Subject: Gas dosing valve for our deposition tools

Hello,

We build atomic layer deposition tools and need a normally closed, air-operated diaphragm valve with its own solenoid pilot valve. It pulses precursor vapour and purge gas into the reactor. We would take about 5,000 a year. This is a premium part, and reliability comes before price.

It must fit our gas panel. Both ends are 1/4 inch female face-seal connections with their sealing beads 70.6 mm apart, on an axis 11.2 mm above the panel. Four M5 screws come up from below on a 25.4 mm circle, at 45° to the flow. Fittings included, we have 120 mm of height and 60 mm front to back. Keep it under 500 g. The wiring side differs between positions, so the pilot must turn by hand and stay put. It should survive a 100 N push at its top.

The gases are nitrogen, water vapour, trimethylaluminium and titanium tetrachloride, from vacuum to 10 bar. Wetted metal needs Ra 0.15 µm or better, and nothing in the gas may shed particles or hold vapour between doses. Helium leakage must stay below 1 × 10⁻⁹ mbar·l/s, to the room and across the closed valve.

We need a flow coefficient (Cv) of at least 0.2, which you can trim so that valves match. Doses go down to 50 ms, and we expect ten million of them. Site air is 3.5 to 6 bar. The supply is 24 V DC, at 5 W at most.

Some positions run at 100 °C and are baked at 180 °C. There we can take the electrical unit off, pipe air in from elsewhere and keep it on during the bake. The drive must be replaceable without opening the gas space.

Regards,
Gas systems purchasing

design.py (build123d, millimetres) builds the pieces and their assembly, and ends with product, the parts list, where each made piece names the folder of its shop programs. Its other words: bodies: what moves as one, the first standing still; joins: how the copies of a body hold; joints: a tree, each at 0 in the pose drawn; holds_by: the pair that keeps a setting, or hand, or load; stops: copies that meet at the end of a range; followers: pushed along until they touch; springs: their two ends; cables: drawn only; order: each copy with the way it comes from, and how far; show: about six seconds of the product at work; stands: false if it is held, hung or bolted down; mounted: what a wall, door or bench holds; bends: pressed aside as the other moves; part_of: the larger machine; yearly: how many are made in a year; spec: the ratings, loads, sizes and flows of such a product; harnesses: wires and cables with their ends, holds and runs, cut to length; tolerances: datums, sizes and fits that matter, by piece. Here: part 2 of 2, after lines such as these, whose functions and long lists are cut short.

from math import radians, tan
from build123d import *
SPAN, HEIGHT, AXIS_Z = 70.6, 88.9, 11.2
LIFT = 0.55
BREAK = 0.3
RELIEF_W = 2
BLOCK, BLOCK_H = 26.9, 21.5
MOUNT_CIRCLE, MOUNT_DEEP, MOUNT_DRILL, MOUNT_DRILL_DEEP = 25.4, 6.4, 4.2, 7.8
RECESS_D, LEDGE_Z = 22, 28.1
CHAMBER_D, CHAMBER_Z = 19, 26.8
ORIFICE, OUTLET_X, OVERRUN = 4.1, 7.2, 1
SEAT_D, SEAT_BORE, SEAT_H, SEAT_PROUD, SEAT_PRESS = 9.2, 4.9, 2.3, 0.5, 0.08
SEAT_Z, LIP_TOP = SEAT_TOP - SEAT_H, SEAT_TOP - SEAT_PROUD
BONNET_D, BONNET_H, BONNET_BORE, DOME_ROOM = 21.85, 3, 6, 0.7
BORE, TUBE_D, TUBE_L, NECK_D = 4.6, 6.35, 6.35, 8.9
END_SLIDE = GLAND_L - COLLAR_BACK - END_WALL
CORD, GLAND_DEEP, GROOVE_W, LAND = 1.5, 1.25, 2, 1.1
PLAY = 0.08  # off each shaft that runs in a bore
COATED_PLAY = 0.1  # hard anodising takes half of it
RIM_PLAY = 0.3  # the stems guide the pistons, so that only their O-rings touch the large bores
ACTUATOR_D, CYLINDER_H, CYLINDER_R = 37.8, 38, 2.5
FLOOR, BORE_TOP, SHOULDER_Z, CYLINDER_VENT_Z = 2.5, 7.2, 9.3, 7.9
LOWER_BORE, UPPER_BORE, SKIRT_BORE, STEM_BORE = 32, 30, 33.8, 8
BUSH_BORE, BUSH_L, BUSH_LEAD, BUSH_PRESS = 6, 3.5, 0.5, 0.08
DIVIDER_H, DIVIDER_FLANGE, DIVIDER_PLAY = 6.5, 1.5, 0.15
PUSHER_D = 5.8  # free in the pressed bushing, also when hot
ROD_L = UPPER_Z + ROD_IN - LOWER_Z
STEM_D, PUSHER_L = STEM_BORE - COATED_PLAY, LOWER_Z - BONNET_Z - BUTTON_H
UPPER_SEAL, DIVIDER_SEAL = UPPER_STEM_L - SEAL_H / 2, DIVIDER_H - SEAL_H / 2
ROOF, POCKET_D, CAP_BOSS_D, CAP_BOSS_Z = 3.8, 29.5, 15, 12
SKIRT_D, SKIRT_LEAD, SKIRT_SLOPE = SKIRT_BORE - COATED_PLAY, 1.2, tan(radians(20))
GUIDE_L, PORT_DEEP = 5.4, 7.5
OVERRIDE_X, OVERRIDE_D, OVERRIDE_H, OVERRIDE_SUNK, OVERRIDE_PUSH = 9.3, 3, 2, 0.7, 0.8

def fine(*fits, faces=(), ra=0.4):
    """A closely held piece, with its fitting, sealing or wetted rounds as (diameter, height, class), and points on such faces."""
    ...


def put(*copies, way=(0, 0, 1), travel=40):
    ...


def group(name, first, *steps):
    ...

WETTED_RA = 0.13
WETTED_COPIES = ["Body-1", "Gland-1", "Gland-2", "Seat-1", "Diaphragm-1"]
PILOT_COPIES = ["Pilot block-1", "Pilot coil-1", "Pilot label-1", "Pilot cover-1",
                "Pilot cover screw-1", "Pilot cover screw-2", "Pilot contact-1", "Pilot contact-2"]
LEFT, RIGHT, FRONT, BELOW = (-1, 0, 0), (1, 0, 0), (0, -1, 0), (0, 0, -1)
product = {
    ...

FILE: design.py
    "order": [
        {"put": ["Body-1"]},
        group("inlet", "Gland-1", put("End nut-1", way=RIGHT)), put("@inlet", way=LEFT),
        group("outlet", "Gland-2", put("End nut-2", way=LEFT)), put("@outlet", way=RIGHT),
        put("Seat-1"), put("Diaphragm-1"), put("Diaphragm-2"),  # clean and dry, so that their rims hold the bonnet still
        group("bonnet", "Bonnet-1", put("Button-1", way=BELOW)), put("@bonnet"),  # PTFE grease on the button's shank
        put("Bonnet nut-1"),  # 35 N m with a six-point socket gives 13 kN at least on its coated thread and shoulder
        put("Bracket washer-1"), put("Bracket-1"),
        # PTFE grease on the six O-rings inside the actuator, and on its bores and stems
        group("lower piston", "Lower piston-1", put("Lower O-ring-1"), put("Stem O-ring-1", way=BELOW), put("Stem O-ring-2")),
        group("divider", "Divider-1", put("Upper O-ring-1")),
        group("upper piston", "Upper piston-1", put("Upper O-ring-2"), put("Stem O-ring-3")),
        group("actuator", "Cylinder-1", put("Bushing-1", travel=55), put("@lower piston", travel=55), put("@divider"),
              put("@upper piston"), put("Spring-1"),
              put("Cap-1"),  # 25 N m on its greased thread, with the cylinder held in a collet
              put("Bracket O-ring-1", way=BELOW)),
        put("@actuator"),  # 10 N m by the cap's pin holes, so that the spigot always undoes first
        put("Flow adjuster-1"), put("Lock nut-1"),  # once the seat has bedded in: down onto the stem, then back by the lift
        # The pilot's elbow is tightened first: on the bracket a spanner has no room
        {"group": "pilot", "steps": [{"put": [*PILOT_COPIES, "Pilot override-1"]},
                                     put("Pilot elbow stud-1", "Pilot elbow-1", way=LEFT)]},
        put("@pilot", way=FRONT), put("Screw-1", "Screw-2", way=FRONT), put("Cap elbow stud-1", "Cap elbow-1"),
    ],
    "show": [
        *[{"move": {"override": on * OVERRIDE_PUSH, "lift": on * LIFT}, "seconds": 0.4} for on in (1, 0, 1, 0)],
        {"move": {"inlet nut.slide": END_SLIDE, "outlet nut.slide": END_SLIDE}, "seconds": 1},
        {"move": {"inlet nut.slide": 0, "outlet nut.slide": 0, "inlet nut.turn": -360, "outlet nut.turn": -360}, "seconds": 1.4},
        {"move": {"aim": 90}, "seconds": 1}, {"move": {"aim": 0}, "seconds": 1},
    ],
    "tolerances": {
        "Body": fine((ORIFICE, BLOCK_H, "H12"), (SEAT_D, SEAT_Z + BREAK, "H9"), (SEAT_BORE, SEAT_Z + BREAK, "h9"),
                     faces=[((CHAMBER_D + RECESS_D) / 4, 0, LEDGE_Z)], ra=WETTED_RA),
        "Gland": fine((BORE, TUBE_L, "H12"), ra=WETTED_RA),
        "Seat": fine((SEAT_D + SEAT_PRESS, 2 * BREAK, "h9"), (SEAT_BORE, SEAT_H / 2, "H9")),
        "Button": fine((BONNET_BORE - PLAY, BONNET_H, "h8")),
        "Bonnet": fine((BONNET_BORE, BONNET_H, "H8")),
        "Bonnet nut": fine(),
        "Cylinder": fine((LOWER_BORE, FLOOR + LAND, "H8"), (STEM_BORE, -RELIEF_W, "H7"), (SKIRT_BORE, CYLINDER_H / 2, "H8")),
        "Bushing": fine((STEM_BORE + BUSH_PRESS, BUSH_L / 2, "h9"), (BUSH_BORE, BUSH_L / 2, "H9")),
        "Lower piston": fine((LOWER_BORE - RIM_PLAY, LAND / 2, "h8"), (STEM_D, ROD_L - LAND, "h8"), (PUSHER_D, LAND - PUSHER_L, "h8")),
        "Divider": fine((STEM_BORE, DIVIDER_FLANGE, "H8"), (UPPER_BORE - COATED_PLAY, DIVIDER_FLANGE + LAND, "h8"),
                        (SKIRT_D, DIVIDER_FLANGE / 2, "h8")),
        "Upper piston": fine((UPPER_BORE - RIM_PLAY, LAND / 2, "h8"), (STEM_D, UPPER_SEAL - GROOVE_W, "h8")),
        "Cap": fine((UPPER_BORE, CAP_BOSS_Z / 2, "H8"), (STEM_BORE, CAP_BOSS_Z + GUIDE_L / 2, "H8"), (SKIRT_D, CAP_BOSS_Z, "h8")),
    },
    "stands": False,
    "mounted": ["Body-1"],
    "part_of": "gas panel of an atomic layer deposition tool",
    "spec": {
        "mates": [["Gland-1", "face seal 1/4 female", [-SPAN / 2, 0, AXIS_Z], LEFT],
                  ["Gland-2", "face seal 1/4 female", [SPAN / 2, 0, AXIS_Z], RIGHT],
                  ["Body-1", f"PCD {MOUNT_CIRCLE}"], ["Body-1", "M5"], ["Pilot block-1", "M5"]],
        "wetted": WETTED_COPIES, "vacuum": WETTED_COPIES, "meets": ["N2", "H2O", "trimethylaluminium", "TiCl4"],
        # Temperatures are the valve's; the pilot's set (pilot, elbows, tube, bracket, washer) is used to 50 C and comes off for baking.
        # The valve is baked only open, with air piped straight to the cap, so that the seat bears no load
        "mbar": 0.001, "bar": 10, "range_c": [0, 120], "celsius": [0, 120], "bake_c": 200, "volts": 24, "watts": 4,
        "size": [96, None, 107.9], "grams": 400,
        "flows": [{"of": "nitrogen", "bar": 10, "in": [1 - SPAN / 2, 0, AXIS_Z], "out": [SPAN / 2 - 1, 0, AXIS_Z],
                   "open": {"lift": LIFT}, "shut": {"lift": 0}}],
        "loads": [{"in": "Body-1", "bar": 10}, {"in": "Cylinder-1", "bar": 6.2}, {"in": "Cap-1", "bar": 6.2}],
        "work": [{"drive": "lift", "by": "fluid", "out": "lift", "travel": LIFT, "rated": 475}],  # both pistons at 3.5 bar
    },
}
